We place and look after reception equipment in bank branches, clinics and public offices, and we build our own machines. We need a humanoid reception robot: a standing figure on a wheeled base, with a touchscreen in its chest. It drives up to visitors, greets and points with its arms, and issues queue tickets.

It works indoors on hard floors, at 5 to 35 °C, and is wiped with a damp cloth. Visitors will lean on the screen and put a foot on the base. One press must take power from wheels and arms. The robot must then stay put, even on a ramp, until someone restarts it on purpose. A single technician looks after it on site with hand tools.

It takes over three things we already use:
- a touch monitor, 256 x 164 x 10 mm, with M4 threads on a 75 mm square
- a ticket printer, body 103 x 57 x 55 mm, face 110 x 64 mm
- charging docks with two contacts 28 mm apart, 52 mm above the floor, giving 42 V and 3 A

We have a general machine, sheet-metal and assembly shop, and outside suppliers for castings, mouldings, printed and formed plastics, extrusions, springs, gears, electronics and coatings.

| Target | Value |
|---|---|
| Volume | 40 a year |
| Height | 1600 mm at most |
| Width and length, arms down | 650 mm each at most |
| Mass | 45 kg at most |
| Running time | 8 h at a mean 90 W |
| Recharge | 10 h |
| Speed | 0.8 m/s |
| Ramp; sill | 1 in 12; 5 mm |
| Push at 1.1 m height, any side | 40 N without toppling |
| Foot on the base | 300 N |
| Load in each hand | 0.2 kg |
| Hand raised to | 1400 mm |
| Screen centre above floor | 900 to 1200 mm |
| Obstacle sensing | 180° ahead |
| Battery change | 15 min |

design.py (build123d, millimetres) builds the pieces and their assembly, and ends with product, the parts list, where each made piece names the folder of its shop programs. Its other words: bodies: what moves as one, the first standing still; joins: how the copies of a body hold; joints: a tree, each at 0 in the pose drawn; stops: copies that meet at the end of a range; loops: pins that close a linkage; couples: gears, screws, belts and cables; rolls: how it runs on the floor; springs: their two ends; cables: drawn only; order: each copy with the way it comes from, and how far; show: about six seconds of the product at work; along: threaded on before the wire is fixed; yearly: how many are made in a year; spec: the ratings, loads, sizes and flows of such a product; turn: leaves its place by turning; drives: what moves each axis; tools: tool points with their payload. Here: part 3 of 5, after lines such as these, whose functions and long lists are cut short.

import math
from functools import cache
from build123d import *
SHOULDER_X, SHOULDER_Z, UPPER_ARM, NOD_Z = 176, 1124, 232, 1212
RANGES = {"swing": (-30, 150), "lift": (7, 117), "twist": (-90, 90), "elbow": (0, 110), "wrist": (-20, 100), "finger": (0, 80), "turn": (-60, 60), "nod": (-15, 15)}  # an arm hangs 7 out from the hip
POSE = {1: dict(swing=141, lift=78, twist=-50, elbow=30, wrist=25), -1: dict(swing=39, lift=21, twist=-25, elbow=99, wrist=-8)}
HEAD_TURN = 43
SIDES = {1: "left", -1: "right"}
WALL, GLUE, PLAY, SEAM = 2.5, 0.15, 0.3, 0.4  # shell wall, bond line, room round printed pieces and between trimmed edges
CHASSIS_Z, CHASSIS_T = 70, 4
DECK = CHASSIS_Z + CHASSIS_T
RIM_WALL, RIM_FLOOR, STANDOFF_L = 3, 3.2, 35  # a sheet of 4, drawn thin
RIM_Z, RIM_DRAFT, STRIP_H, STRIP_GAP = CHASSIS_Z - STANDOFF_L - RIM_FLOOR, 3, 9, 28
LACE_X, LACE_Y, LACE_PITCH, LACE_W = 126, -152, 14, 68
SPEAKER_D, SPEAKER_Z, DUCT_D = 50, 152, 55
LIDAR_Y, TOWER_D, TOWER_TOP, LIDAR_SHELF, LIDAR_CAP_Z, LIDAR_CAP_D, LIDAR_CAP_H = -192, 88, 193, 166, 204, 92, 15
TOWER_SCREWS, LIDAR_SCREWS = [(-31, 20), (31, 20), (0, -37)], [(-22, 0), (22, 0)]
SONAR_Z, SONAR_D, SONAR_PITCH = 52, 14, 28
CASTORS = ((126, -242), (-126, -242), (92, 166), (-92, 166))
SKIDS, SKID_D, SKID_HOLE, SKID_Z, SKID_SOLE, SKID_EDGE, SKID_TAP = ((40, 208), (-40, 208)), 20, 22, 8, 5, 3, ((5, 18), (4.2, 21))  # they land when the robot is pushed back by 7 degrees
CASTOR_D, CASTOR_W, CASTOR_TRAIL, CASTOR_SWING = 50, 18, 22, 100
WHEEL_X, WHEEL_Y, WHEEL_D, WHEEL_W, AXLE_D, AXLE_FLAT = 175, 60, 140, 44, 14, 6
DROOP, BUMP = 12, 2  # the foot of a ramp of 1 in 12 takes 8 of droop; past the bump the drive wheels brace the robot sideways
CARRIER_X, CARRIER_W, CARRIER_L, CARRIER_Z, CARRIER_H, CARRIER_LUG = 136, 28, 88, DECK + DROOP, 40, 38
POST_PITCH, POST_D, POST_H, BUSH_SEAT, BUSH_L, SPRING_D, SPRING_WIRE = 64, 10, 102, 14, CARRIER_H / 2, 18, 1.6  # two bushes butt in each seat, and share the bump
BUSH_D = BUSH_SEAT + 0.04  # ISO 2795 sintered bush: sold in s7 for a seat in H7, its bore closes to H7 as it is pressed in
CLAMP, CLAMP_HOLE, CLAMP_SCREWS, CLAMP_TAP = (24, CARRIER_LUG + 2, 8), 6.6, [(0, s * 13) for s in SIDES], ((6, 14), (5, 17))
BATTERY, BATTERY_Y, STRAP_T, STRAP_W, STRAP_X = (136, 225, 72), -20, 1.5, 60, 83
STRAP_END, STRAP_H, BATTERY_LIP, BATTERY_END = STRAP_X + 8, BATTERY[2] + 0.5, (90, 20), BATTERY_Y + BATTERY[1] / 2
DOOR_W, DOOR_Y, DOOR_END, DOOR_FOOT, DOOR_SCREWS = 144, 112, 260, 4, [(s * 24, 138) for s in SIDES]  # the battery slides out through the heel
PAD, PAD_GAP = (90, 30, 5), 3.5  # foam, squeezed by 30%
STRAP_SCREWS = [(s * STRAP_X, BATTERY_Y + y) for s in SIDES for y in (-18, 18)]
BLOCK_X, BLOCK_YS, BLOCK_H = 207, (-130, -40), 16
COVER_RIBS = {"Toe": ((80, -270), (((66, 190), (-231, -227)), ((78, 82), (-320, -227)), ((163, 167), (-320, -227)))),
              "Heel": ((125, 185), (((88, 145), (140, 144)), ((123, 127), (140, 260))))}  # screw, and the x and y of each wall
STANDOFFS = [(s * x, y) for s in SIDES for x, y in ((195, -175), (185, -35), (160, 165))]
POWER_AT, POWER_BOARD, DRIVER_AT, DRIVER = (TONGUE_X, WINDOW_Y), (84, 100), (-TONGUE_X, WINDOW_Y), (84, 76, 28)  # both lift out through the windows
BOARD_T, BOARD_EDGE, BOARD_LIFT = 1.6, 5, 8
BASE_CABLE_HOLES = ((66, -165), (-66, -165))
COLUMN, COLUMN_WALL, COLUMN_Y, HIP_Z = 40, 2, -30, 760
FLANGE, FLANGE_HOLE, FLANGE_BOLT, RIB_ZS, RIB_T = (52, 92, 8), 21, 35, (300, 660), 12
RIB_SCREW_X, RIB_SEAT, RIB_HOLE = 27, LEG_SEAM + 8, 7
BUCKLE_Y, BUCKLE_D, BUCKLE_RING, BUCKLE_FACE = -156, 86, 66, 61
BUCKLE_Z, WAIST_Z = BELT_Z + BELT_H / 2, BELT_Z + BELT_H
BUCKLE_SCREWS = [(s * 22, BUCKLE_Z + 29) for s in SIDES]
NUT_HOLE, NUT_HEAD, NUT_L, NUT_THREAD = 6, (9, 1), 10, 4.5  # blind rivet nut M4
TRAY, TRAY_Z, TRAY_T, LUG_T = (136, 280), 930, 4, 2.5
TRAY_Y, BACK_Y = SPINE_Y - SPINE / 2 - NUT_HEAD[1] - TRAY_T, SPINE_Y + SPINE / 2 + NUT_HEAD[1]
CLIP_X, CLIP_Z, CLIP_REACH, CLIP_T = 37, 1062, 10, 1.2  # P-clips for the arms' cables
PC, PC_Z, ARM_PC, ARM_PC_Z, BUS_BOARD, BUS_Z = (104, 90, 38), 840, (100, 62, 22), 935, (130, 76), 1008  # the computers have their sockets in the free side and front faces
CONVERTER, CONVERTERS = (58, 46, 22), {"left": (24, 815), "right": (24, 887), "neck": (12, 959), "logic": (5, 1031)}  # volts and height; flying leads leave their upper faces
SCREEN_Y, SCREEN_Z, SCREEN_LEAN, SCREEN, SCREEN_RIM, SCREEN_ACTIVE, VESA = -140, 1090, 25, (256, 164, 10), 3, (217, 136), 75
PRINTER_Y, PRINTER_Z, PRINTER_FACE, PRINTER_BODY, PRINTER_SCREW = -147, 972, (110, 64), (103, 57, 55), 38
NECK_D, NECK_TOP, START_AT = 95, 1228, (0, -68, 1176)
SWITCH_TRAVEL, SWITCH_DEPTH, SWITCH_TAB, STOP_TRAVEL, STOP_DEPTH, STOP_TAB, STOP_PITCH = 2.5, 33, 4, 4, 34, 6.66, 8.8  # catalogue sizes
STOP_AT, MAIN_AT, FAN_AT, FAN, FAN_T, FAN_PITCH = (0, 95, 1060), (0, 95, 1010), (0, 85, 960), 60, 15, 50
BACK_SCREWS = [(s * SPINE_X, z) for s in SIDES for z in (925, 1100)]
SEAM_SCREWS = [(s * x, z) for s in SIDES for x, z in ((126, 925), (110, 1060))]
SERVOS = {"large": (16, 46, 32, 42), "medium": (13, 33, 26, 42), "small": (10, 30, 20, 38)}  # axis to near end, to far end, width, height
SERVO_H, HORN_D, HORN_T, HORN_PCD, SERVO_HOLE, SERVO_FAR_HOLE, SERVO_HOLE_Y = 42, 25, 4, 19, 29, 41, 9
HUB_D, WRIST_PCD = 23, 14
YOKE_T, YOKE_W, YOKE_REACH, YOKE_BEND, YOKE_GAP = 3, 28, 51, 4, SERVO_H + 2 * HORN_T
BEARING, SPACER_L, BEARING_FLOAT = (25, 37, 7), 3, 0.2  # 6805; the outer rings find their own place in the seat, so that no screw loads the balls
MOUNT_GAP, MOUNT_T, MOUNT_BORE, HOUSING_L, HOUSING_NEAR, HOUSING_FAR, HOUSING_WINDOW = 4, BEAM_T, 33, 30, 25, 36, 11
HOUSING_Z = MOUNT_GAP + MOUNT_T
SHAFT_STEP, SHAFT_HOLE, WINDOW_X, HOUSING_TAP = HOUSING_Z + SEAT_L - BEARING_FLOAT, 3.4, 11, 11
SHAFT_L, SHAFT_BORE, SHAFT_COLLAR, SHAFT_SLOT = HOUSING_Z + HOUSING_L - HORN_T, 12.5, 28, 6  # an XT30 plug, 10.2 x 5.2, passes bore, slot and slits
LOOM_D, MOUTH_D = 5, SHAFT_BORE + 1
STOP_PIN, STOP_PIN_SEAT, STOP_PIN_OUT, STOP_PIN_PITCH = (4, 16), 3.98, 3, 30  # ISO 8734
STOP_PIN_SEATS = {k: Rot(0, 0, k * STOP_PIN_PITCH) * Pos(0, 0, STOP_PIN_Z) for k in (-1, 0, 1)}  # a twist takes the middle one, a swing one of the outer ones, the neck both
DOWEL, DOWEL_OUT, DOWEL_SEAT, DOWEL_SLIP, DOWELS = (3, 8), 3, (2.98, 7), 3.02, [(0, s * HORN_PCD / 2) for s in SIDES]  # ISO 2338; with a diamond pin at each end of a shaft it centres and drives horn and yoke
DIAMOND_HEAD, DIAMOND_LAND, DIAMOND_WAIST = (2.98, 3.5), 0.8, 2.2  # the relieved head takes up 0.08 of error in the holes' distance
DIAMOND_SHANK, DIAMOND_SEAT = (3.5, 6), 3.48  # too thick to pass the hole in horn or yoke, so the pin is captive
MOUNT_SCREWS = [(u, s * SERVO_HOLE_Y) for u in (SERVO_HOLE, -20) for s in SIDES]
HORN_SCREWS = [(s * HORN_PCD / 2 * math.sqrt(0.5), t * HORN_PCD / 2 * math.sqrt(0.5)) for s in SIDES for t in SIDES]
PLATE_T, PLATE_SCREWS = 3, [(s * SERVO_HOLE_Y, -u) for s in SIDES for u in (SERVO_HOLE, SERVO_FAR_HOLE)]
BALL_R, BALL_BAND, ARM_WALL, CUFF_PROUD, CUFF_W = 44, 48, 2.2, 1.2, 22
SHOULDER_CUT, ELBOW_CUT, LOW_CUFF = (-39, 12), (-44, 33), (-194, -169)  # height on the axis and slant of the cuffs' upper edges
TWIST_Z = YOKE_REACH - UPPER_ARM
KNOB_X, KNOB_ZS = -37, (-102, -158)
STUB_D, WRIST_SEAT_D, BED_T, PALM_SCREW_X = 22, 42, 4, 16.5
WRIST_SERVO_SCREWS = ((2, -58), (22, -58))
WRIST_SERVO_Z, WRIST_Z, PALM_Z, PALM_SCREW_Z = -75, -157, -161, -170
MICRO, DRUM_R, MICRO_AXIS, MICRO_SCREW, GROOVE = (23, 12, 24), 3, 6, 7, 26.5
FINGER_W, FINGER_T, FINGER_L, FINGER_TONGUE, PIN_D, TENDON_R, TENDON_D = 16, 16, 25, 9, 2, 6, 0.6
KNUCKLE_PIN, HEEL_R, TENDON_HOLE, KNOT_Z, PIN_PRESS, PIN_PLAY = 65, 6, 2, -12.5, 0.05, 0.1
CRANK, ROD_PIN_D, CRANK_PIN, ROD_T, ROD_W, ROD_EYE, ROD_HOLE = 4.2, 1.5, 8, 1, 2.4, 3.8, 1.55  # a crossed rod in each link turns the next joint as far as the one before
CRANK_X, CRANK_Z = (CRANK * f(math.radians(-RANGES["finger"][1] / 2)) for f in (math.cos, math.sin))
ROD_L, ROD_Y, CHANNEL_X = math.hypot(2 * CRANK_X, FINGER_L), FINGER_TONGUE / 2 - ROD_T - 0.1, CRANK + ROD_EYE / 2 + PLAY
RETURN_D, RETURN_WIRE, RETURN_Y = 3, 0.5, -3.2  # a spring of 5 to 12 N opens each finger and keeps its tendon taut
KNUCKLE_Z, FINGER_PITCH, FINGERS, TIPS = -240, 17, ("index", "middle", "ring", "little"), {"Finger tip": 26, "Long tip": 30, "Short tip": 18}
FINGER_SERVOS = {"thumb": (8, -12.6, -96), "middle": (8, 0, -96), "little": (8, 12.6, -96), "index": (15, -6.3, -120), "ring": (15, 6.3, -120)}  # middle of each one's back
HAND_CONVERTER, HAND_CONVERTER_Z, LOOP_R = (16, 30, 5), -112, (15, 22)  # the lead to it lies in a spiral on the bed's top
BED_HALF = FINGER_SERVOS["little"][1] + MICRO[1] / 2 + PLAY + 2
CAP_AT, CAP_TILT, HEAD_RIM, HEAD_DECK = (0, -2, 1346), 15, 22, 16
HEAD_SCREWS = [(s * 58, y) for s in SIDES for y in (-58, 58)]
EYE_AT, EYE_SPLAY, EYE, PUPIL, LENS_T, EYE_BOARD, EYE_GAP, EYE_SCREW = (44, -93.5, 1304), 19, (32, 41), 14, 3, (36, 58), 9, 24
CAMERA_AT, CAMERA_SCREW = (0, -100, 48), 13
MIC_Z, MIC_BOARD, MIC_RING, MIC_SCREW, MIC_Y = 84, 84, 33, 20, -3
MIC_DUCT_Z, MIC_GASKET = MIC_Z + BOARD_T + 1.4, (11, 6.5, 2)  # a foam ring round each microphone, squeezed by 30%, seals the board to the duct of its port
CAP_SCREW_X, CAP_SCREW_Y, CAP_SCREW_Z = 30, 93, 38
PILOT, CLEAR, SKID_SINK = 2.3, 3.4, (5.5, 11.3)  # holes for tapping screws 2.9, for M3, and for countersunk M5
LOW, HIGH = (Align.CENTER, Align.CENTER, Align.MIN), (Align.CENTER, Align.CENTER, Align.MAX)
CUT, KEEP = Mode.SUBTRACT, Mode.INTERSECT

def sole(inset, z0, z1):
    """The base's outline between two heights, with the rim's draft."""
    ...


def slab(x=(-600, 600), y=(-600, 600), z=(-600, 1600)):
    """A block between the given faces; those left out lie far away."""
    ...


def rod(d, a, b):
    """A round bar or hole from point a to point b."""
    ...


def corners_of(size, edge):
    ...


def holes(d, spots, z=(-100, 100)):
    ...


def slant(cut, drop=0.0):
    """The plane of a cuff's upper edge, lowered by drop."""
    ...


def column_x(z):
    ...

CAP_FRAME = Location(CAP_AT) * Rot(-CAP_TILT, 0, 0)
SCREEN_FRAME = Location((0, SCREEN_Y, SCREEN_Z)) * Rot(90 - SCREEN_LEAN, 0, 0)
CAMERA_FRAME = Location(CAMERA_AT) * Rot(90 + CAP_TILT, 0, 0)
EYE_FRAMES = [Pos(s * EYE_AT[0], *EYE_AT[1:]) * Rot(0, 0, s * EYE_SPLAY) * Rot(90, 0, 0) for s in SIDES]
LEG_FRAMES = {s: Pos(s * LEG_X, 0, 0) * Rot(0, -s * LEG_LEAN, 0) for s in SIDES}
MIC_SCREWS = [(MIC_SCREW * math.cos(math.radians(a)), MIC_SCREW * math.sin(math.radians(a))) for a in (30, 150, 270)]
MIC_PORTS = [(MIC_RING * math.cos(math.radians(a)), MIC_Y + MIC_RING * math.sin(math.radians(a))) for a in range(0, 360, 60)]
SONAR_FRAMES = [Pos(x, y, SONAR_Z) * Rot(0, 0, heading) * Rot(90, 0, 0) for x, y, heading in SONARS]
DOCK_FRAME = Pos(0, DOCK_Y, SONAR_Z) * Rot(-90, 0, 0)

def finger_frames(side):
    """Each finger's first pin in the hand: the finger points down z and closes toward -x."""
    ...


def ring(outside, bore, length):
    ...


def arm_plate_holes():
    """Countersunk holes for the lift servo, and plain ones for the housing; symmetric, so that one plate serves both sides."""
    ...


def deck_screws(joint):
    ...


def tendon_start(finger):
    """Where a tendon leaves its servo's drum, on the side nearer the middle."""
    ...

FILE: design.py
def make_rivet_nut():  # swollen in its hole as it is set; the fold behind the wall is left off
    with BuildPart() as nut:
        Cylinder(NUT_HEAD[0] / 2, NUT_HEAD[1], align=LOW)
        Cylinder(NUT_HOLE / 2, NUT_L, align=HIGH)
        add([rod(4, (0, 0, 0), (0, 0, -NUT_L)), rod(4.7, (0, 0, NUT_HEAD[1]), (0, 0, NUT_THREAD - NUT_L))], mode=CUT)
    return nut.part


def make_cable_clip():  # closed round a loom that runs along y
    axis = LOOM_D / 2 + CLIP_T
    with BuildPart() as clip:
        with BuildSketch(Plane.XZ):
            with Locations((0, axis)):
                Circle(axis)
            Rectangle(CLIP_REACH + 5, 2 * CLIP_T + 0.2, align=Align.MIN)
            with Locations((0, axis)):
                Circle(LOOM_D / 2, mode=CUT)
        extrude(amount=5, both=True)
        add(holes(4.4, [(CLIP_REACH, 0)]), mode=CUT)
    return clip.part


def make_skid_sole():  # hangs from z = 0, under its skid
    with BuildPart() as foot:
        Cylinder(SKID_D / 2, SKID_SOLE, align=HIGH)
        chamfer(foot.edges().sort_by(Axis.Z)[0], SKID_EDGE)
    return foot.part


def make_battery_pad():
    with BuildPart() as pad:
        Box(*PAD, align=LOW)
    return pad.part


def make_knob():  # DIN 464 M3 x 6
    with BuildPart() as knob:
        with BuildSketch(Plane.XZ):
            Polygon((0, -6), (1.5, -6), (1.5, 0), (3, 0), (3, 4.5), (3.5, 5), (5.8, 5), (6, 5.2), (6, 7.3), (5.8, 7.5), (0, 7.5), align=None)
        revolve(axis=Axis.Z)
    return knob.part


def make_knob_insert():
    with BuildPart() as insert:
        Cylinder(2, 4, align=HIGH)
        Cylinder(1.5, 4, align=HIGH, mode=CUT)
    return insert.part


def make_carrier_bush():
    return ring(BUSH_D, POST_D, BUSH_L)


def make_bearing_inner():
    return ring(BEARING[0] + 3.8, BEARING[0], BEARING[2])


def make_bearing_outer():
    return ring(BEARING[1], BEARING[0] + 4.3, BEARING[2])


def make_pin(d, length):
    with BuildPart() as pin:
        Cylinder(d / 2, length, align=LOW)
        chamfer(pin.edges().filter_by(GeomType.CIRCLE), 0.25)
    return pin.part


def make_diamond_pin():  # its head stands on z = 0, with the lands toward x
    head = make_pin(DIAMOND_HEAD[0], DIAMOND_HEAD[1] + 1)
    tip = math.sqrt(DIAMOND_HEAD[0] ** 2 - DIAMOND_LAND ** 2) / 2 * DIAMOND_WAIST / (DIAMOND_WAIST - DIAMOND_LAND)  # where its flanks would meet
    with BuildPart() as pin:
        add(head)
        with BuildSketch():
            Polygon((tip, 0), (0, DIAMOND_WAIST / 2), (-tip, 0), (0, -DIAMOND_WAIST / 2), align=None)
        extrude(amount=DIAMOND_HEAD[1], mode=KEEP)
        with Locations((0, 0, DIAMOND_HEAD[1])):
            Cylinder(DIAMOND_SHANK[0] / 2, DIAMOND_SHANK[1], align=LOW)
        chamfer(pin.edges().sort_by(Axis.Z)[-1], 0.25)
    return pin.part


def make_finger_spring():  # hooked over a pin at the origin and one a link further down
    eye, coil = RETURN_D / 2 - RETURN_WIRE - ROD_PIN_D / 2 - 0.02, 1.1
    with BuildPart() as spring:
        add(ring(RETURN_D, RETURN_D - 2 * RETURN_WIRE, FINGER_L - 2 * coil).moved(Pos(0, 0, coil - FINGER_L)))
        with BuildSketch(Plane.XZ):
            with Locations((0, -eye), (0, eye - FINGER_L)):
                Circle(RETURN_D / 2)
                Circle(RETURN_D / 2 - RETURN_WIRE, mode=CUT)
        extrude(amount=RETURN_WIRE / 2, both=True)
    return spring.part


def make_hand_converter():
    with BuildPart() as module:
        Box(*HAND_CONVERTER, align=LOW)
        fillet(module.edges().filter_by(Axis.Z), 1)
    return module.part


def make_microphone_gasket():
    return ring(*MIC_GASKET)


def servo_taps(size):
    """From and to of a servo case's tapped holes."""
    if size == "small":
        y, z = SERVOS[size][2] / 2, WRIST_SERVO_Z + SERVOS[size][3] / 2
        return [((x, -y, h - z), (x, 7 - y, h - z)) for x, h in WRIST_SERVO_SCREWS]
    return [((u, s * SERVO_HOLE_Y, t * SERVO_H / 2), (u, s * SERVO_HOLE_Y, t * (SERVO_H / 2 - 9))) for u in (SERVO_HOLE, SERVO_FAR_HOLE)[:1 + (size == "large")] for s in SIDES for t in SIDES]


def make_servo_case(size):  # about the middle of its output shaft
    near, far, width, high = SERVOS[size]
    with BuildPart() as case:
        with BuildSketch():
            with Locations(((far - near) / 2, 0)):
                RectangleRounded(near + far, width, 2)
            Circle(5.2 if size == "small" else HUB_D / 2 + 0.2, mode=CUT)
        extrude(amount=high / 2, both=True)
        with BuildSketch(Plane.XY.offset(-6)):  # the waist between its gear and motor covers
            with Locations(((far - near) / 2, 0)):
                Rectangle(near + far + 2, width + 2)
                RectangleRounded(near + far - 1, width - 1, 1.5, mode=CUT)
        extrude(amount=-1, mode=CUT)
        add([rod(3, a, b) for a, b in servo_taps(size)], mode=CUT)
    return case.part


def horn_taps():
    top = YOKE_GAP / 2
    return [((x, y, t * top), (x, y, t * (top - 11))) for x, y in [(0, 0), *HORN_SCREWS] for t in SIDES]


def make_servo_output():  # a horn at each end
    with BuildPart() as output:
        Cylinder(HORN_D / 2, YOKE_GAP)
        Cylinder(HORN_D, SERVO_H + 0.4, mode=CUT)
        Cylinder(HUB_D / 2, YOKE_GAP)
        add([hole for t in SIDES for hole in holes(DOWEL[0] + 0.02, DOWELS, (t * YOKE_GAP / 2, t * (YOKE_GAP / 2 - DOWEL_OUT - 0.5)))], mode=CUT)
        add([rod(3, a, b) for a, b in horn_taps()], mode=CUT)
    return output.part


def wrist_horn_taps():
    z = -SERVOS["small"][3] / 2
    return [((0, s * WRIST_PCD / 2, z - HORN_T), (0, s * WRIST_PCD / 2, z - 0.2)) for s in SIDES]


def make_wrist_servo_output():
    z = -SERVOS["small"][3] / 2
    with BuildPart() as output:
        add([rod(20, (0, 0, z - HORN_T), (0, 0, z - 0.2)), rod(10, (0, 0, z - 1), (0, 0, z + 12))])
        add([rod(3, a, b) for a, b in wrist_horn_taps()], mode=CUT)
    return output.part


def micro_taps():
    return [((s * MICRO_SCREW, 0, 0), (s * MICRO_SCREW, 0, 5)) for s in SIDES]


def make_finger_servo_case():  # stands on its back
    with BuildPart() as case:
        with BuildSketch():
            RectangleRounded(*MICRO[:2], 1)
        extrude(amount=MICRO[2])
        add([rod(4.2, (MICRO_AXIS, 0, MICRO[2] - 8), (MICRO_AXIS, 0, MICRO[2]))] + [rod(2, a, b) for a, b in micro_taps()], mode=CUT)
    return case.part


def make_finger_servo_drum():
    with BuildPart() as drum:
        add(rod(4, (0, 0, MICRO[2] - 7.8), (0, 0, GROOVE)))
        add(rod(2 * DRUM_R + 1.6, (0, 0, MICRO[2] + 0.2), (0, 0, GROOVE + 1.5)))
        add(rod(20, (0, 0, GROOVE - 0.7), (0, 0, GROOVE + 0.7)) - rod(2 * DRUM_R - TENDON_D, (0, 0, 0), (0, 0, 40)), mode=CUT)
    return drum.part


def make_hub_stator():  # about the wheel's middle; its axle points down z, with a flat toward +y; encoder and brake lie inside the windings
    end = CARRIER_X - CARRIER_W / 2 - WHEEL_X - 2
    with BuildPart() as stator:
        Cylinder(48, 24)
        add(rod(AXLE_D - 0.04, (0, 0, end), (0, 0, 0)))
        add(slab(y=(AXLE_FLAT, 20), z=[CARRIER_X - WHEEL_X + s * (CLAMP[0] + PLAY) / 2 for s in SIDES]), mode=CUT)  # the clamp lies in it, and so holds the axle endwise too
        add(rod(AXLE_D + 5, (0, 0, CARRIER_X + CARRIER_W / 2 - WHEEL_X), (0, 0, 0)))
    return stator.part


def make_hub_wheel():
    with BuildPart() as wheel:
        Cylinder(WHEEL_D / 2, WHEEL_W)
        fillet(wheel.edges().filter_by(GeomType.CIRCLE), 10)
        with Locations((0, 0, WHEEL_W / 2), (0, 0, -WHEEL_W / 2)):
            Cylinder(52, 6, mode=CUT)
        Cylinder(48.3, 24.4, mode=CUT)
        Cylinder(AXLE_D / 2 + 2.6, WHEEL_W, align=HIGH, mode=CUT)
    return wheel.part


def make_castor_head():  # its seat is z = 0
    with BuildPart() as castor:
        Cylinder(18, 4, align=HIGH)
        add([rod(12, (0, 0, 0), (0, 0, -8.4)), rod(17, (0, 0, -6.4), (0, 0, -8.4)), rod(8, (0, 0, 0), (0, 0, 15))])
    return castor.part


def make_castor_fork():
    axle = (CASTOR_TRAIL, CASTOR_D / 2 - CHASSIS_Z)
    with BuildPart() as fork:
        with BuildSketch(Plane.XY.offset(-4.2)):
            Circle(18)
            Rectangle(25, 26)
            Circle(6.1, mode=CUT)
        extrude(amount=-2)
        with BuildSketch(Plane.XZ.offset(12), Plane.XZ.offset(-12)):
            with Locations((0, -5.2)):
                Rectangle(25, 2)
            with Locations(axle):
                Circle(8)
            make_hull()
        extrude(amount=1, both=True)
        add([rod(6, (axle[0], -13, axle[1]), (axle[0], 13, axle[1]))] + [rod(10, (axle[0], s * 13, axle[1]), (axle[0], s * 15.4, axle[1])) for s in SIDES])
    return fork.part


def make_castor_wheel():
    with BuildPart() as wheel:
        with Locations(Location((CASTOR_TRAIL, 0, CASTOR_D / 2 - CHASSIS_Z), (90, 0, 0))):
            Cylinder(CASTOR_D / 2, CASTOR_W)
            fillet(wheel.edges().filter_by(GeomType.CIRCLE), 3.6)
            Cylinder(18.5, CASTOR_W, mode=CUT)
            Cylinder(18.5, CASTOR_W / 2)
            Cylinder(7, 21.6)
            Cylinder(3.1, 22, mode=CUT)
    return wheel.part


def make_battery():
    with BuildPart() as pack:
        Box(*BATTERY, align=LOW)
        fillet(pack.edges(), 4)
    return pack.part


def cased_unit(size, fins):
    """A finned metal case with an ear at each end."""
    with BuildPart() as unit:
        Box(*size, align=LOW)
        with Locations((0, 0, size[2])):
            with GridLocations(size[0] / (fins + 1), 0, fins, 1):
                Box(size[0] / (fins + 1) / 2, size[1], 4, align=HIGH, mode=CUT)
        with BuildSketch():
            RectangleRounded(size[0] + 22, 16, 3)
            with GridLocations(size[0] + 12, 0, 2, 1):
                Circle(CLEAR / 2, mode=CUT)
        extrude(amount=LUG_T)
    return unit.part


def make_wheel_driver():
    return cased_unit(DRIVER, 11)


def make_navigation_computer():
    return cased_unit(PC, 13)


def make_speech_computer():
    return cased_unit(ARM_PC, 9)


def make_converter():
    return cased_unit(CONVERTER, 7)


def make_lidar():
    with BuildPart() as lidar:
        with BuildSketch(Plane.XZ):
            Polygon((0, 0), (38, 0), (38, 20), (36.5, 21), (38, 22), (38, 40), (35, 43), (0, 43), align=None)
        revolve(axis=Axis.Z)
        add(holes(3, LIDAR_SCREWS, (0, 7)), mode=CUT)
        add([rod(8, (x, -34, 32.5), (x, -40, 32.5)) for x in (-12, 12)], mode=CUT)
    return lidar.part


def rim_insert(d, hollow):
    """Two round faces on a block behind the rim's wall."""
    with BuildPart() as unit:
        with Locations((0, 0, -8)):
            Box(SONAR_PITCH + 18, 20, 8, align=HIGH)
            with GridLocations(SONAR_PITCH, 0, 2, 1):
                Cylinder(d / 2, 7, align=LOW)
        if hollow:
            add(holes(d - 3, [(s * SONAR_PITCH / 2, 0) for s in SIDES], (-3, 0)), mode=CUT)
    return unit.part


def make_sonar():
    return rim_insert(SONAR_D, True)


def make_dock_contacts():
    return rim_insert(SONAR_D, False)


def make_light_strip_left():
    with BuildPart() as strip:
        add(sole(-2.2, DECK - STRIP_H, DECK))
        add(sole(-GLUE, DECK - STRIP_H - 1, DECK + 1), mode=CUT)
        add(slab(x=(STRIP_GAP, 300)), mode=KEEP)
    return strip.part


def make_light_strip_right():
    return mirror(make_light_strip_left(), Plane.YZ)


def make_speaker():  # faces up, from z = 0 down
    r = SPEAKER_D / 2
    with BuildPart() as speaker:
        with BuildSketch(Plane.XZ):
            Polygon((0, -4), (6, -5), (r - 3, -1), (r - 3, 0), (r, 0), (r, -2.5), (r - 6, -8), (12.5, -8), (12.5, -16), (0, -16), align=None)
        revolve(axis=Axis.Z)
    return speaker.part


def make_screen():  # its glass is z = 0
    with BuildPart() as screen:
        with BuildSketch():
            RectangleRounded(*SCREEN[:2], 8)
        extrude(amount=-SCREEN[2])
        Box(*SCREEN_ACTIVE, 1, align=HIGH, mode=CUT)
        add(holes(4, corners_of((VESA, VESA), 0), (-SCREEN[2], -3)), mode=CUT)  # VESA 75
    return screen.part


def make_screen_panel():
    with BuildPart() as panel:
        Box(*SCREEN_ACTIVE, 1, align=HIGH)
    return panel.part


def make_printer():  # its bezel seats on z = 0
    with BuildPart() as printer:
        with BuildSketch():
            RectangleRounded(*PRINTER_FACE, 4)
        extrude(amount=3)
        Box(*PRINTER_BODY, align=HIGH)
        with BuildSketch(Plane.XY.offset(3)):
            with Locations((0, 23)):
                RectangleRounded(66, 15, 2)
                with GridLocations(12, 0, 5, 1):
                    Circle(1.5, mode=CUT)
        extrude(amount=2)
        add(rod(9, (0, 23, 3), (0, 23, 6)))
        add([slab((-37, 37), (9, 12.5), (-5, 3)), slab((-48, 48), (-27, -26), (2, 3))] + holes(3, [(s * PRINTER_SCREW, 0) for s in SIDES], (-PRINTER_BODY[2], 8 - PRINTER_BODY[2])), mode=CUT)
    return printer.part


def make_buckle_display():
    with BuildPart() as display:
        Cylinder(BUCKLE_FACE / 2, 5.5, align=LOW)
    return display.part


def make_camera():  # the front of its board is z = 0
    with BuildPart() as camera:
        with BuildSketch():
            RectangleRounded(32, 20, 2)
            with GridLocations(2 * CAMERA_SCREW, 0, 2, 1):
                Circle(1.2, mode=CUT)
        extrude(amount=-BOARD_T)
        Cylinder(7, 17, align=LOW)
        add(rod(9, (0, 0, 15.5), (0, 0, 17)), mode=CUT)
    return camera.part


def make_switch_body():  # for a hole of 16.2; its head seats on z = 0
    tabs, depth = (-SWITCH_TAB, 0, SWITCH_TAB), SWITCH_DEPTH - 7
    with BuildPart() as body:
        Cylinder(9, 2, align=LOW)
        chamfer(body.edges().sort_by(Axis.Z)[-1], 0.8)
        Cylinder(8, 15, align=HIGH)
        Cylinder(7, depth, align=HIGH)
        with Locations(*[(x, 0, -depth) for x in tabs]):
            Box(0.5, 2.8, SWITCH_DEPTH - depth, align=HIGH)
        with Locations(*[Location((x, 0, 2 - SWITCH_DEPTH), (0, 90, 0)) for x in tabs]):
            Cylinder(0.6, 1, mode=CUT)
        with Locations((0, 0, -0.6 - SWITCH_TRAVEL)):
            Cylinder(6.1, 9, align=LOW, mode=CUT)
    return body.part


def make_switch_button():
    with BuildPart() as button:
        with Locations((0, 0, -0.5)):
            Cylinder(6, 2.8, align=LOW)
        fillet(button.edges().sort_by(Axis.Z)[-1], 0.25)
    return button.part


def make_switch_nut():  # as it sits behind a panel of 2
    with BuildPart() as nut:
        with BuildSketch(Plane.XY.offset(-2)):
            RegularPolygon(9, 6, major_radius=False)
            Circle(8.04, mode=CUT)
        extrude(amount=-3)
    return nut.part


def make_stop_body():  # for a hole of 16.2; its collar seats on z = 0
    with BuildPart() as body:
        Cylinder(10, 5, align=LOW)
        fillet(body.edges().group_by(Axis.Z)[-1], 1.2)
        Cylinder(8, 9.5, align=HIGH)
        with Locations((0, 0, 5)):
            Cylinder(6.71, 2 * STOP_TRAVEL + 2, mode=CUT)
    return body.part


def make_stop_button():
    with BuildPart() as button:
        with Locations((0, 0, 13)):
            Cylinder(15, 14, align=LOW)
        fillet(button.edges().group_by(Axis.Z)[-1], 7)
        fillet(button.edges().group_by(Axis.Z)[0], 1.5)
        with Locations((0, 0, 4.2)):
            Cylinder(6.56, 20, align=LOW)
        with BuildSketch(Plane.XY.offset(27)):  # arrows that show the way to turn
            for a in (0, 120, 240):
                SlotArc(CenterArc((0, 0), 5.7, a, 60), 1.05)
                with Locations(Rot(0, 0, a) * Pos(5.7, 0, 0) * Rot(0, 0, 30)):
                    RegularPolygon(2.1, 3)
        extrude(amount=-0.7, mode=CUT)
    return button.part


def make_stop_nut():  # as it sits behind a panel of 2
    with BuildPart() as nut:
        with Locations((0, 0, -4)):
            Cylinder(10, 4)
            with PolarLocations(10, 12):
                Cylinder(1, 4, mode=CUT)
            Cylinder(8, 4, mode=CUT)
    return nut.part


def make_stop_contacts():
    with BuildPart() as contacts:
        with Locations((0, 0, -9.5)):
            Box(20, 20, 6, align=HIGH)
        fillet(contacts.edges().filter_by(Axis.Z), 2)
        with Locations((0, 0, -15.5)):
            with GridLocations(STOP_PITCH, 0, 2, 1):
                Box(8.5, 17.8, 12.5, align=HIGH)
        with Locations((0, 0, -STOP_DEPTH)):
            with GridLocations(STOP_PITCH, 2 * STOP_TAB, 2, 2):
                Box(2.8, 0.5, 6, align=LOW)
    return contacts.part


def make_fan_frame():
    with BuildPart() as fan:
        with BuildSketch():
            RectangleRounded(FAN, FAN, 4)
            Circle(FAN / 2 - 1.5, mode=CUT)
            with GridLocations(FAN_PITCH, FAN_PITCH, 2, 2):
                Circle(CLEAR / 2, mode=CUT)
        extrude(amount=FAN_T)
        with BuildSketch():
            Circle(14)
            Rectangle(FAN - 1, 3)
            Rectangle(3, FAN - 1)
        extrude(amount=2.4)
        Cylinder(4, FAN_T - 3, align=LOW)
    return fan.part


def make_fan_rotor():
    with BuildPart() as rotor:
        add(rod(28, (0, 0, 2.6), (0, 0, FAN_T - 0.5)))
        add([Rot(0, 0, k * 360 / 7) * Pos(20, 0, 8.5) * Rot(35, 0, 0) * slab((-8, 6.5), (-7, 7), (-0.5, 0.5)) for k in range(7)])
        Cylinder(4.1, FAN_T - 2.8, align=LOW, mode=CUT)
    return rotor.part


# ================================================================ where each copy stands, what it moves with, and how it goes in
PLACES, BODIES = {}, {"frame": []}
JOINS, JOINTS, STOPS, LOOPS, COUPLES, DRIVES, SPRINGS, TOOLS = [], [], [], [], [], [], [], []
HERE, X, Y, Z = Location(), Vector(1, 0, 0), Vector(0, 1, 0), Vector(0, 0, 1)


def put(piece, place=HERE, body="frame"):
    """Places a further copy of a piece, and gives its name."""
    PLACES.setdefault(piece, []).append(place)
    BODIES.setdefault(body, []).append(name := f"{piece}-{len(PLACES[piece])}")
    return name


def spot(frame, point=(0, 0, 0)):
    return [round(v, 4) for v in (frame * Pos(*point)).position]


def heading(frame, way):
    return [round(v, 6) for v in ((frame * Pos(*way)).position - frame.position).normalized()]


def facing(point, z, x=None):
    return Plane(point, x_dir=x, z_dir=z).location


def step(copies, frame=HERE, way=Z, travel=60):
    return {"put": copies if isinstance(copies, list) else [copies], "from": heading(frame, way), "travel": travel}


def group(name, steps, frame=HERE, way=Z, travel=60):
    """Steps that are done aside, and the step that then puts the whole in."""
    return [{"group": name, "steps": steps}, step("@" + name, frame, way, travel)]


def fasten(screw, frame, points, way, body="frame", travel=0):
    """Screws whose heads bear at the points and look along way."""
    return step([put(screw, frame * facing(point, way), body) for point in points], frame, way, travel or float(screw.rpartition("x")[2]) + 2)


def bond(a, b, how="glue"):
    JOINS.append([a, b, how])


def hinge(name, on, frame, axis, limits=None, now=0):
    JOINTS.append({"name": name, "type": "hinge", "on": on, "moves": name, "at": spot(frame), "axis": heading(frame, axis), **({"range": [limits[0] - now, limits[1] - now]} if limits else {})})


def line_hole(size, wall, frame):
    """A nylon bush that keeps cables off the edge of a hole."""
    bond(bush := put(size + " cable bush", frame), wall, "snap")
    return step(bush, frame, Z, 20)


RATINGS = {"Shoulder servo": (4, 11.8, 300), "Elbow servo": (1.5, 4.4, 420), "Neck servo": (1, 2.9, 270), "Wrist servo": (1, 2.9, 270), "Finger servo": (0.05, 0.15, 200), "Hub motor": (4, 10, 816)}  # N m rated and peak, degrees a second; the fingers' after friction and the return spring


def drive(joint, unit, fixed, moving):
    DRIVES.append({"joint": joint, "by": [fixed, moving], **dict(zip(("rated", "peak", "speed"), RATINGS[unit])), "brake": unit == "Hub motor"})


def servo(unit, joint, case_at, case_body, output_at, output_body):
    pair = [put(unit + " case", case_at, case_body), put(unit + " output", output_at, output_body)]
    drive(joint, unit, *pair)
    return pair


def bearing_unit(joint, on, unit, frame, yoke, clocking, aside, seats):
    """Housing with its stop pins, two bearings, hollow shaft and servo behind a mounting wall, and the yoke in front of it.
    Gives the housing's name, the steps that build it, those that fix it to the wall, those that fit the yoke, and the shaft's frame."""
    shaft_at, middle = yoke * Pos(0, 0, YOKE_REACH) * Rot(0, 0, clocking), Pos(0, 0, HOUSING_Z + HOUSING_L + SERVO_H / 2)
    housing, shaft = put("Joint housing", frame * Pos(0, 0, HOUSING_Z), on), put("Joint shaft", shaft_at, joint)
    spindle, deep = [step(shaft, frame)], SHAFT_STEP - BEARING[2]
    for z, way in ((-DOWEL_OUT, -Z), (SHAFT_L + DOWEL_OUT, Z)):  # the diamond pin is pressed in with its lands square to the line to the round one
        dowels = [put(pin, shaft_at * facing((x, y, z), -way, X), joint) for pin, (x, y) in zip(("Dowel", "Diamond pin"), DOWELS)]
        for dowel in dowels:
            bond(dowel, shaft, "press")
        spindle.append(step(dowels, frame, way, 10))
    for z in (deep, HOUSING_Z + BEARING_FLOAT):
        outer, inner = put("Bearing outer ring", frame * Pos(0, 0, z), on), put("Bearing inner ring", frame * Pos(0, 0, z), joint)
        bond(outer, housing)  # retaining compound
        bond(inner, shaft, "press")
        spindle.append(step([outer, inner], frame, -Z, 35))
        if z == deep:
            spindle.append(step(put("Bearing spacer", frame * Pos(0, 0, z - SPACER_L), joint), frame, -Z, 30))
    build = [step(housing, frame)]
    for seat in (frame * Pos(0, 0, HOUSING_Z) * STOP_PIN_SEATS[k] for k in seats):  # pressed in through the cable window
        bond(pin := put("Stop pin", seat * facing((MOUNT_BORE / 2 - STOP_PIN_OUT, 0, 0), X), on), housing, "press")
        build.append(step(pin, seat, -X, 20))
    build += group(joint + " spindle", spindle, frame, -Z, 45)
    motor = {"put": servo(unit, joint, frame * middle, on, shaft_at * middle, joint), "path": [[v * length for v in heading(frame, way)] for way, length in ((Z, HORN_T + 1), (aside, 90))]}
    near, far = (fasten(screw, frame, [(u, v, MOUNT_GAP) for u, v in spots], -Z, on) for screw, spots in (("Socket screw M3x12", MOUNT_SCREWS[2:]), ("Socket screw M3x40", MOUNT_SCREWS[:2])))
    front = [step(put("Shaft ring", shaft_at, joint), frame, -Z, 25), step(put("Yoke", yoke, joint), frame, -Z, 40)]
    front += [fasten("Socket screw M3x45", shaft_at, [(x, y, -YOKE_T) for x, y in HORN_SCREWS], -Z, joint)]
    return housing, build, [near, motor, far], front, shaft_at


def close_yoke(yoke, body, cheeks=True):
    """Screws a yoke's legs to a servo's horns, and covers them."""
    steps, face = [], YOKE_GAP / 2 + YOKE_T
    for s in SIDES:
        steps.append(fasten("Button screw M3x8", yoke, [(s * face, y, z) for y, z in HORN_SCREWS], X * s, body))
        if cheeks:
            steps += [step(put(SIDES[s].title() + " cheek", yoke * facing((0, 0, 0), X * s, Z), body), yoke, X * s, 60), fasten("Button screw M3x20", yoke, [(s * (BALL_R - 4), 0, 0)], X * s, body)]
    return steps


def lay_out_wheels(chassis):
    """Gives the steps for castors, skids and suspension, and those for the drive wheels, which go in and out from below."""
    skids, soles = ([put(piece, Pos(x, y, z)) for x, y in SKIDS] for piece, z in (("Heel skid", CHASSIS_Z), ("Skid sole", SKID_Z + SKID_SOLE)))
    for skid, foot in zip(skids, soles):
        bond(foot, skid)
    steps, from_below = [step(skids, way=-Z, travel=20), fasten("Countersunk screw M5x20", HERE, [(x, y, DECK) for x, y in SKIDS], Z), step(soles, way=-Z, travel=20)], []
    for k, (x, y) in enumerate(CASTORS):
        name, at = f"castor {k + 1}", Pos(x, y, CHASSIS_Z) * Rot(0, 0, math.copysign(90, y))
        hinge(name, "frame", at, Z)
        hinge(name + " wheel", name, at * Pos(CASTOR_TRAIL, 0, CASTOR_D / 2 - CHASSIS_Z), Y)
        steps += [step([put("Castor head", at), put("Castor fork", at, name), put("Castor wheel", at, name + " wheel")], way=-Z, travel=25), step(put("Castor nut", Pos(x, y, DECK)), travel=20)]
    for s, side in SIDES.items():
        slide, wheel, axle = side + " suspension", side + " wheel", facing((s * WHEEL_X, WHEEL_Y, WHEEL_D / 2), X * s, -Y * s)
        spots = [(s * CARRIER_X, WHEEL_Y + t * POST_PITCH / 2) for t in SIDES]
        carrier, motor = put("Wheel carrier", Pos(s * CARRIER_X, WHEEL_Y, WHEEL_D / 2), slide), [put("Hub motor stator", axle, slide), put("Hub motor wheel", axle, wheel)]
        layers = (("Carrier bush", CARRIER_Z + CARRIER_H - BUSH_L, slide), ("Carrier bush", CARRIER_Z, slide), ("Wheel spring", CARRIER_Z + CARRIER_H, "frame"), ("Spring post", DECK, "frame"))
        bushes, low_bushes, springs, posts = ([put(piece, Pos(x, y, z), body) for x, y in spots] for piece, z, body in layers)
        for bush in bushes + low_bushes:
            bond(bush, carrier, "press")
        for spring, (x, y) in zip(springs, spots):
            SPRINGS.append({"copy": spring, "from": ["frame", [x, y, DECK + POST_H]], "to": [slide, [x, y, CARRIER_Z + CARRIER_H]]})
        JOINTS.append({"name": slide, "type": "slide", "on": "frame", "moves": slide, "at": [*spots[0], CARRIER_Z], "axis": [0, 0, 1], "range": [-DROOP, BUMP]})  # the wheel drops below the floor's level only in a dip or when the robot is lifted
        STOPS.extend([{"joint": slide, "at": -DROOP, "between": [carrier, chassis]}, {"joint": slide, "at": BUMP, "between": [bushes[0], posts[0]]}])
        hinge(wheel, slide, Pos(s * WHEEL_X, WHEEL_Y, WHEEL_D / 2), X)
        drive(wheel, "Hub motor", *motor)
        clamp = Pos(s * CARRIER_X, WHEEL_Y, WHEEL_D / 2 - AXLE_FLAT - CLAMP[2])
        from_below += [step(motor, way=-Z, travel=150), step(put("Axle clamp", clamp, slide), way=-Z), fasten("Socket screw M6x20", clamp, [(x, y, 0) for x, y in CLAMP_SCREWS], -Z, slide)]
        steps += group(slide, [step(carrier), step(bushes, travel=30), step(low_bushes, way=-Z, travel=30)], travel=110)
        steps += [step(springs), step(posts, travel=120), fasten("Socket screw M6x16", HERE, [(x, y, CHASSIS_Z) for x, y in spots], -Z)]
    return steps, from_below


def mount_unit(piece, at, size, travel=40):
    return [step(put(piece, at), at, travel=travel), fasten("Button screw M3x6", at, [(s * (size[0] / 2 + 6), 0, LUG_T) for s in SIDES], Z)]


def mount_board(piece, at, size, travel=40):
    spots = corners_of(size, BOARD_EDGE)
    return [step([put("Board spacer", at * Pos(x, y, 0)) for x, y in spots], at, travel=20), step(put(piece, at * Pos(0, 0, BOARD_LIFT)), at, travel=travel), fasten("Button screw M3x14", at, [(x, y, BOARD_LIFT + BOARD_T) for x, y in spots], Z)]


def lay_out_leg(s):
    at, side = LEG_FRAMES[s], SIDES[s]
    column, flanges = put("Leg column", Pos(0, COLUMN_Y, 0) * at * Rot(0, 0, 90 - 90 * s)), [put("Column flange", Pos(s * column_x(z), COLUMN_Y, z - drop)) for z, drop in ((DECK, 0), (HIP_Z, FLANGE[2]))]
    for flange in flanges:
        bond(flange, column, "weld")  # MIG fillet all round
    steps = [step(column), step(flanges[0], way=-Z), step(flanges[1])]
    for half, way in (("front", -Y), ("back", Y)):
        shell, ribs = put("Leg " + half, at), [put(f"{half.title()} {level} rib", at) for level in ("ankle", "thigh")]
        parts = [step(shell), step(ribs, way=-way, travel=90)]
        for rib in ribs:
            bond(rib, shell)
            bond(rib, column, "clamp")
        if half == "front":
            bond(pad := put("Knee pad", at), shell)
            parts.append(step(pad, way=-Y))
        steps += group(f"{side} leg {half}", parts, way=way, travel=110)
    steps.append(fasten("Tapping screw 2.9x19", at, [(t * RIB_SCREW_X, RIB_SEAT, z) for t in SIDES for z in RIB_ZS], Y, travel=95))
    return group(side + " leg", steps, at, travel=200) + [fasten("Socket screw M8x12", HERE, [(s * column_x(DECK), COLUMN_Y + t * FLANGE_BOLT, CHASSIS_Z) for t in SIDES], -Z)]


POWER_FRAME, BUS_FRAME = Pos(*POWER_AT, DECK), facing((0, TRAY_Y, BUS_Z), -Y, X)

def lay_out_base():
    chassis = put("Chassis", Pos(0, 0, CHASSIS_Z))
    running_gear, drive_wheels = lay_out_wheels(chassis)
    steps = [step(chassis), *running_gear] + [line_hole("Large", chassis, Pos(x, y, DECK)) for x, y in BASE_CABLE_HOLES]
    steps += [step(put("Battery tray", Pos(0, BATTERY_Y, DECK) * Rot(0, 0, 90))), step(put("Battery strap", Pos(0, BATTERY_Y, DECK + STRAP_T)), travel=90)]
    steps += [fasten("Button screw M4x8", HERE, [(x, y, DECK + 2 * STRAP_T) for x, y in STRAP_SCREWS], Z)]
    cover = put("Shoe cover")
    cover_steps = [step(cover)]
    for s, side in SIDES.items():
        for piece in ("Cover block", "Toe rib", "Heel rib"):
            bond(block := put(f"{piece} {side}"), cover)
            cover_steps.append(step(block, way=-Z, travel=110))
    spots = [(BLOCK_X, y) for y in BLOCK_YS] + [screw for screw, _ in COVER_RIBS.values()]
    steps += group("cover", cover_steps, travel=110) + [fasten("Tapping screw 2.9x13", HERE, [(s * x, y, CHASSIS_Z) for s in SIDES for x, y in spots], -Z)]
    at = Pos(0, LIDAR_Y, 0)
    tower, cap = put("Lidar tower", at), put("Lidar cap", at)
    bond(cap, tower, "snap")
    steps += group("lidar", [step(tower), step(put("Lidar", at * Pos(0, 0, LIDAR_SHELF))), fasten("Button screw M3x8", at, [(x, y, LIDAR_SHELF - 3) for x, y in LIDAR_SCREWS], -Z), step(cap)], travel=180)
    steps += [fasten("Tapping screw 2.9x13", at, [(x, y, CHASSIS_Z) for x, y in TOWER_SCREWS], -Z), *lay_out_leg(1), *lay_out_leg(-1)]
    steps += [line_hole("Long", chassis, facing((s * column_x(DECK), COLUMN_Y, CHASSIS_Z), -Z)) for s in SIDES]
    steps += drive_wheels + mount_unit("Wheel driver", Pos(*DRIVER_AT, DECK) * Rot(0, 0, 90), DRIVER, 160) + mount_board("Power board", POWER_FRAME, POWER_BOARD, 160)
    steps += [step([put("Rim standoff", Pos(x, y, RIM_Z + RIM_FLOOR)) for x, y in STANDOFFS], way=-Z, travel=20)]
    pan = put("Rim pan")
    pan_steps = [step(pan)]
    for piece, frame in [("Sonar", f) for f in SONAR_FRAMES] + [("Dock contacts", DOCK_FRAME)]:
        bond(insert := put(piece, frame), pan)
        pan_steps.append(step(insert, frame, -Z, 25))
    for s, side in SIDES.items():
        bond(strip := put("Light strip " + side), pan)
        pan_steps.append(step(strip, way=-Z, travel=50))
    return steps + group("rim", pan_steps, way=-Z, travel=80) + [fasten("Button screw M4x8", HERE, [(x, y, RIM_Z) for x, y in STANDOFFS], -Z)], close_base(cover)


def close_base(cover):
    """What goes in last and comes out first: the battery, its door, and the tongues over fuses and boards."""
    door, pad = put("Battery door"), put("Battery pad", facing((0, BATTERY_END + PAD_GAP, DECK + 8 + PAD[1] / 2), -Y, X))
    bond(pad, door)
    steps = [step(put("Battery", Pos(0, BATTERY_Y, DECK + STRAP_T)), way=Y, travel=390), *group("door", [step(door), step(pad, way=-Y, travel=20)], way=Y, travel=160)]
    steps.append(fasten("Button screw M4x8", HERE, [(x, y, DECK + DOOR_FOOT) for x, y in DOOR_SCREWS], Z, travel=80))
    for s, side in SIDES.items():
        tongue, speaker = put("Tongue " + side), put("Speaker", Pos(s * LACE_X, LACE_Y, SPEAKER_Z))
        bond(speaker, tongue)
        bond(tongue, cover, "snap")
        steps += [{"group": side + " tongue", "steps": [step(tongue), step(speaker, way=-Z, travel=40)]}, {"put": [f"@{side} tongue"], "path": [[0, 0, 45], [0, -180, 0]]}]
    return steps


ROD_START, ROD_END = Pos(CRANK_X, 0, CRANK_Z), Pos(-CRANK_X, 0, CRANK_Z - FINGER_L)


def press_pin(piece, length, at, into, body, way=Y):
    bond(pin := put(piece, at * facing((0, -length / 2, 0), Y), body), into, "press")
    return step(pin, at, way, length + 5)


def lay_out_finger(name, knuckle, palm, wrist):
    """Segments, coupling rods and return spring: the finger has one freedom. Gives the steps that build it from the tip."""
    finger = name.split()[1]
    pieces = ["Finger link"] * (1 if finger == "thumb" else 2) + [{"middle": "Long tip", "little": "Short tip"}.get(finger, "Finger tip")]
    bodies, frames = [wrist, name, name + " second", name + " third"], [knuckle * Pos(0, 0, -k * FINGER_L) for k in range(len(pieces))]
    segments = [palm] + [put(piece, at, body) for piece, at, body in zip(pieces, frames, bodies[1:])]
    for k, at in enumerate(frames):
        hinge(bodies[k + 1], bodies[k], at, Y, RANGES["finger"])
        STOPS.append({"joint": bodies[k + 1], "at": 0, "between": [segments[k + 1], segments[k]]})
    steps = [step(segments[-1], knuckle)]
    for k in reversed(range(len(pieces) - 1)):
        at, link, body, coupler = frames[k], segments[k + 1], bodies[k + 1], bodies[k + 1] + " rod"
        hinge(coupler, bodies[k], at * ROD_START, Y, RANGES["finger"])
        LOOPS.append({"between": [coupler, bodies[k + 2]], "at": spot(at * ROD_END, (0, ROD_Y + ROD_T / 2, 0)), "axis": heading(at, Y)})
        steps += [press_pin("Crank pin", CRANK_PIN, at * ROD_END * Pos(0, (FINGER_TONGUE - CRANK_PIN) / 2, 0), segments[k + 2], bodies[k + 2])]
        steps += [step(put("Finger rod", at * ROD_START * facing((0, ROD_Y, 0), Y, ROD_END.position - ROD_START.position), coupler), at, Y, 10)]
        steps += [step(link, at, Z, 45), press_pin("Finger pin", FINGER_W, frames[k + 1], link, body)]
    spring = put("Finger spring", knuckle * ROD_START * Pos(0, RETURN_Y, 0), name)
    SPRINGS.append({"copy": spring, **{end: [body, spot(at * ROD_START, (0, RETURN_Y, 0))] for end, body, at in zip(("from", "to"), bodies, frames)}})
    return steps + [step(spring, knuckle, Z, 35), press_pin("Rod pin", FINGER_W, frames[1] * ROD_START, segments[1], name)]


def lay_out_hand(s, forearm):
    """The wrist servo's horn and all that turns with it. Gives the steps before the sleeve goes on, and those after."""
    side, wrist = SIDES[s], SIDES[s] + " wrist"
    at = HANDS[s] = forearm * Rot(0, 0, -s * POSE[s]["wrist"])
    hinge(wrist, side + " elbow", at * Pos(0, 0, WRIST_Z), -Z * s, RANGES["wrist"], POSE[s]["wrist"])
    middle = Pos(0, 0, WRIST_SERVO_Z + SERVOS["small"][3] / 2)
    before = [step(servo("Wrist servo", wrist, forearm * middle, side + " elbow", at * middle, wrist), forearm, -Z, 45), fasten("Button screw M3x8", forearm, [(x, -SERVOS["small"][2] / 2 - 3, z) for x, z in WRIST_SERVO_SCREWS], -Y, side + " elbow")]
    bed, palm = put("Servo bed", at, wrist), put("Palm " + side, at, wrist)
    before += [step(bed, at, -Z), fasten("Button screw M3x6", at, [(0, t * WRIST_PCD / 2, WRIST_SERVO_Z - HORN_T - 3) for t in SIDES], -Z, wrist)]
    bond(journal := put("Wrist journal", at * Pos(0, 0, WRIST_Z), wrist), bed)
    before.append(step(journal, at, -Z, 30))
    hand = [step(palm, at)]
    for finger, frame in finger_frames(s).items():
        x, y, z = FINGER_SERVOS[finger]
        name, seat = f"{side} {finger}", at * facing((x, y, z), -X, Z)
        before += [step(servo("Finger servo", name, seat, wrist, seat * Pos(MICRO_AXIS, 0, 0), name + " drum"), at, -X, 45), fasten("Socket screw M2x8", at, [(x + BED_T, y, z + t * MICRO_SCREW) for t in SIDES], X, wrist)]
        hinge(name + " drum", wrist, seat * Pos(MICRO_AXIS, 0, GROOVE), -Z * tendon_start(finger)[1])
        COUPLES.append({"follows": name + " drum", "drive": name, "ratio": TENDON_R / DRUM_R, "cable": True})  # 160 of the servo's 300 degrees; the rest takes up stretch
        hand += group(name, lay_out_finger(name, at * frame, palm, wrist), at * frame, -Z, 30)
    for frame, pins, length in ((finger_frames(s)["thumb"], ("Finger pin", "Rod pin"), FINGER_W), (Pos(0, 0, KNUCKLE_Z), ("Knuckle pin", "Knuckle rod pin"), KNUCKLE_PIN)):
        hand += [press_pin(piece, length, at * frame * place, palm, wrist, Y * s * (1 if length == KNUCKLE_PIN else -1)) for piece, place in zip(pins, (HERE, ROD_START))]
    bond(module := put("Hand converter", at * facing((HAND_CONVERTER[0] / 2, BED_HALF, HAND_CONVERTER_Z), Y, X), wrist), bed)
    before.append(step(module, at, Y, 20))
    TOOLS.append({"on": palm, "at": spot(at, (-25, 0, KNUCKLE_Z)), "payload_kg": 0.2})
    rings = [put("Bearing outer ring", forearm * Pos(0, 0, WRIST_Z), side + " elbow"), put("Bearing inner ring", forearm * Pos(0, 0, WRIST_Z), wrist)]
    after = [step(rings, forearm, -Z, 80), *group(side + " hand", hand, at, -Z, 80), fasten("Tapping screw 2.9x13", at, [(PALM_SCREW_X, 0, PALM_SCREW_Z)], X, wrist, 45)]
    return before, after, rings[0]


def lay_out_arm(s):
    """Gives the steps that fit the swing unit to the beam, those that build the upper arm and hang it in, and those for the forearm."""
    side, pose = SIDES[s], POSE[s]
    swing, lift, twist, elbow = (f"{side} {axis}" for axis in ("swing", "lift", "twist", "elbow"))
    shoulder = Pos(s * SHOULDER_X, 0, SHOULDER_Z) * Rot(-pose["swing"], 0, 0) * Rot(0, 0, 90 - 90 * s)
    upper = shoulder * Rot(0, -pose["lift"], 0)
    carrier = upper * Pos(0, 0, -UPPER_ARM) * Rot(0, 0, -s * pose["twist"])
    forearm = carrier * Rot(0, pose["elbow"], 0)
    for name, on, frame, axis in ((swing, "frame", shoulder, -X * s), (lift, swing, upper, -Y), (twist, lift, carrier, -Z * s), (elbow, twist, forearm, Y)):
        hinge(name, on, frame, axis, RANGES[name.split()[1]], pose[name.split()[1]])
    shoulder_yoke, elbow_yoke, across = shoulder * facing((0, 0, 0), -X, Y), carrier * facing((0, 0, 0), Z, Y), facing((0, 0, 0), Y, -Z)
    swing_at, twist_at = facing((s * (SHOULDER_X - YOKE_REACH), 0, SHOULDER_Z), -X * s, -Z), upper * Pos(0, 0, TWIST_Z)
    _, build, fix, swing_front, swing_shaft = bearing_unit(swing, "frame", "Shoulder servo", swing_at, shoulder_yoke, 90 - 90 * s, X, [-s])
    on_beam = [{"group": swing, "steps": build}, {"put": ["@" + swing], "path": [[-12 * s, 0, 0], [0, 0, -90]]}, *fix]

    before, after, wrist_ring = lay_out_hand(s, forearm)
    knuckle, cuff, sleeve, hatch = (put(piece, forearm, elbow) for piece in ("Elbow knuckle", "Forearm cuff", "Forearm sleeve", "Wrist hatch"))
    seat, knobs = put("Wrist seat", forearm * Pos(0, 0, WRIST_Z), elbow), [forearm * facing((KNOB_X, 0, z), -X) for z in KNOB_ZS]
    inserts = [put("Knob insert", at, elbow) for at in knobs]
    for a, b, how in [(cuff, sleeve, "glue"), (seat, sleeve, "glue"), (wrist_ring, seat, "press"), (hatch, sleeve, "snap")] + [(insert, sleeve, "press") for insert in inserts]:
        bond(a, b, how)
    fore = [step(knuckle), step(servo("Elbow servo", elbow, forearm * across, elbow, carrier * across, twist), forearm, Y), fasten("Countersunk screw M3x8", forearm, [(t * SERVO_HOLE_Y, -BALL_BAND / 2, -SERVO_HOLE) for t in SIDES], -Y, elbow), *before]
    fore += group(side + " forearm shell", [step(sleeve), step(cuff, forearm, Z, 30), step(seat, forearm, -Z, 80), step(inserts, forearm, -X, 10), step([put("Knob", at, elbow) for at in knobs], forearm, -X, 10)], forearm, -Z, 190)
    fore += [fasten("Tapping screw 2.9x13", forearm * slant(ELBOW_CUT), [(x, y, 0) for x, y in deck_screws("elbow")], Z, elbow), *after, step(hatch, forearm, X, 20)]

    _, build, (near, motor, far), twist_front, twist_shaft = bearing_unit(twist, lift, "Elbow servo", twist_at, elbow_yoke, -90, Z, [0])
    arm, plates = [*build, motor], []
    for t in SIDES:
        plate = upper * facing((0, t * SERVO_H / 2, 0), Y * t, -X * t)
        arm += [step(put("Arm plate", plate, lift), plate), fasten("Button screw M4x8", plate, [(x, y, PLATE_T) for x, y in arm_plate_holes()[1]], Z, lift)]
        plates.append(fasten("Countersunk screw M3x8", plate, [(x, y, PLATE_T) for x, y in PLATE_SCREWS], Z, lift))
    arm += [step(servo("Shoulder servo", lift, upper * across, lift, shoulder * across, swing), upper), *plates, step(put("Shoulder knuckle", upper, lift), upper, Z, 90)]
    sleeve, top, low = (put(piece, upper, lift) for piece in ("Upper arm sleeve", "Shoulder cuff", "Twist cuff"))
    bond(top, sleeve)
    bond(low, sleeve)
    arm += group(side + " upper shell", [step(sleeve), step(top, upper, Z, 30), step(low, upper, -Z, 30)], upper, -Z, 170)
    arm += [near, far, fasten("Tapping screw 2.9x13", upper * slant(SHOULDER_CUT), [(x, y, 0) for x, y in deck_screws("shoulder")], Z, lift), *twist_front]
    ARMS[s] = dict(swing_shaft=swing_shaft, upper=upper, twist_shaft=twist_shaft, forearm=forearm)
    return on_beam, swing_front + group(side + " arm", arm, way=X * s, travel=80) + close_yoke(shoulder_yoke, swing), group(side + " forearm", fore, carrier, -Z) + close_yoke(elbow_yoke, twist)


def push_switch(name, joint, at, travel=SWITCH_TRAVEL):
    """A button of 16 in a panel of 3."""
    body, button = put(name + " body", at), put(name + " button", at, joint)
    JOINTS.append({"name": joint, "type": "slide", "on": "frame", "moves": joint, "at": spot(at), "axis": heading(at, -Z), "range": [0, travel], "holds_by": [body, button]})  # the switch's own spring or latch
    STOPS.append({"joint": joint, "at": travel, "between": [body, button]})
    return [step([body, button], at, travel=40), step(put(name + " nut", at * Pos(0, 0, -1)), at, -Z, 35)]


def lay_out_chest():
    printer, buckle_at, fan = facing((0, PRINTER_Y, PRINTER_Z), -Y, X), facing((0, BUCKLE_Y, BUCKLE_Z), -Y, X), facing(FAN_AT, -Y, X)
    buckle, display, light = put("Buckle"), put("Buckle display", buckle_at * Pos(0, 0, -6)), put("Buckle ring", buckle_at * Pos(0, 0, -LENS_T))
    bond(display, buckle)
    bond(light, buckle)
    front = [step(put("Chest front")), step([put("Screen", SCREEN_FRAME), put("Screen panel", SCREEN_FRAME)], SCREEN_FRAME, travel=30), fasten("Button screw M4x8", SCREEN_FRAME, [(x, y, -SCREEN[2] - WALL) for x, y in corners_of((VESA, VESA), 0)], -Z)]
    front += [step(put("Printer", printer), printer, travel=100), fasten("Button screw M3x8", printer, [(s * PRINTER_SCREW, 0, -PRINTER_BODY[2] - WALL) for s in SIDES], -Z)]
    front += [step(buckle, way=-Y), fasten("Tapping screw 2.9x13", HERE, [(x, BUCKLE_Y + 17, z) for x, z in BUCKLE_SCREWS], Y), step(display, way=-Y, travel=20), step(light, way=-Y, travel=20), *push_switch("Start switch", "start", Location(START_AT))]
    hinge("fan", "frame", fan, Z)
    stop = facing(STOP_AT, Y, X)
    back = [step(put("Chest back")), *push_switch("Stop switch", "stop", stop, STOP_TRAVEL), step(put("Stop switch contacts", stop), way=-Y, travel=20), *push_switch("Main switch", "main", facing(MAIN_AT, Y, X)), step([put("Fan frame", fan), put("Fan rotor", fan, "fan")], fan, travel=30)]
    back += [fasten("Tapping screw 2.9x22", fan, [(s * FAN_PITCH / 2, s * FAN_PITCH / 2, FAN_T) for s in SIDES], Z)]
    steps = group("chest back", back, way=Y, travel=130) + [fasten("Button screw M4x16", HERE, [(x, BACK_Y + 4, z) for x, z in BACK_SCREWS], Y, travel=70)]
    return steps + group("chest front", front, way=-Y, travel=170) + [fasten("Tapping screw 2.9x16", HERE, [(x, 4, z) for x, z in SEAM_SCREWS], Y, travel=90)]


HEAD_FRAME = Rot(0, 0, HEAD_TURN)
ARMS, HANDS = {}, {}


def lay_out_head():
    """Gives the steps that fit the turn unit to the beam, those up to the head's frame, those for its shells, and the shaft's frame."""
    nod_at, cap_at = HEAD_FRAME * Pos(0, 0, NOD_Z), HEAD_FRAME * CAP_FRAME
    yoke, across = nod_at * facing((0, 0, 0), -Z, X), nod_at * facing((0, 0, 0), X, Z)
    hinge("turn", "frame", nod_at, Z, RANGES["turn"], HEAD_TURN)
    hinge("nod", "turn", nod_at, X, RANGES["nod"])
    _, build, fix, neck, shaft_at = bearing_unit("turn", "frame", "Neck servo", facing((0, 0, NOD_Z - YOKE_REACH), -Z, -Y), yoke, 90, Z, SIDES)
    frame = [step(put("Head frame", HEAD_FRAME, "nod")), step(servo("Neck servo", "nod", across, "nod", across, "turn"), nod_at, X), fasten("Countersunk screw M3x8", nod_at, [(-BALL_BAND / 2, s * SERVO_HOLE_Y, SERVO_HOLE) for s in SIDES], -X, "nod")]
    neck += group("head frame", frame) + close_yoke(yoke, "turn", False)
    face, rear = put("Face shell", HEAD_FRAME, "nod"), put("Rear head", HEAD_FRAME, "nod")
    face_steps, rear_steps = [step(face)], [step(rear)]
    for (s, side), eye in zip(SIDES.items(), EYE_FRAMES):
        at, low = HEAD_FRAME * eye, -1 - LENS_T - EYE_GAP - BOARD_T
        bond(lens := put("Eye lens", at * Pos(0, 0, -1 - LENS_T), "nod"), face)
        bond(ear := put("Ear " + side, HEAD_FRAME, "nod"), rear)
        face_steps += [step(lens, at, travel=20), step(put("Eye board", at * Pos(0, 0, low), "nod"), at, -Z, 40), fasten("Tapping screw 2.2x6.5", at, [(0, t * EYE_SCREW, low) for t in SIDES], -Z, "nod")]
        rear_steps.append(step(ear, HEAD_FRAME, X * s, 30))
    camera = cap_at * CAMERA_FRAME * Pos(0, 0, -20)
    dome, gaskets = put("Cap", cap_at, "nod"), [put("Microphone gasket", cap_at * Pos(x, y, MIC_DUCT_Z - MIC_GASKET[2]), "nod") for x, y in MIC_PORTS]
    for gasket in gaskets:
        bond(gasket, dome)
    cap = [step(dome), step(gaskets, cap_at, -Z, 70), step(put("Camera", camera, "nod"), camera, -Z, 25), fasten("Tapping screw 2.2x6.5", camera, [(s * CAMERA_SCREW, 0, -BOARD_T) for s in SIDES], -Z, "nod")]
    cap += [step(put("Microphone board", cap_at * Pos(0, MIC_Y, MIC_Z), "nod"), cap_at, -Z, 70), fasten("Tapping screw 2.2x6.5", cap_at, [(x, y + MIC_Y, MIC_Z) for x, y in MIC_SCREWS], -Z, "nod")]
    shells = group("face", face_steps, cap_at, -Y, 130) + group("rear head", rear_steps, cap_at, Y, 110)
    shells += [step(put("Visor", cap_at, "nod"), cap_at), fasten("Tapping screw 2.9x19", cap_at, [(x, y, HEAD_RIM + 3) for x, y in HEAD_SCREWS], Z, "nod")]
    shells += group("cap", cap, cap_at) + [fasten("Tapping screw 2.9x13", cap_at, [(s * CAP_SCREW_X, CAP_SCREW_Y + 4, CAP_SCREW_Z) for s in SIDES], Y, "nod")]
    return group("turn", build, way=-Z, travel=60) + fix, neck, shells, shaft_at
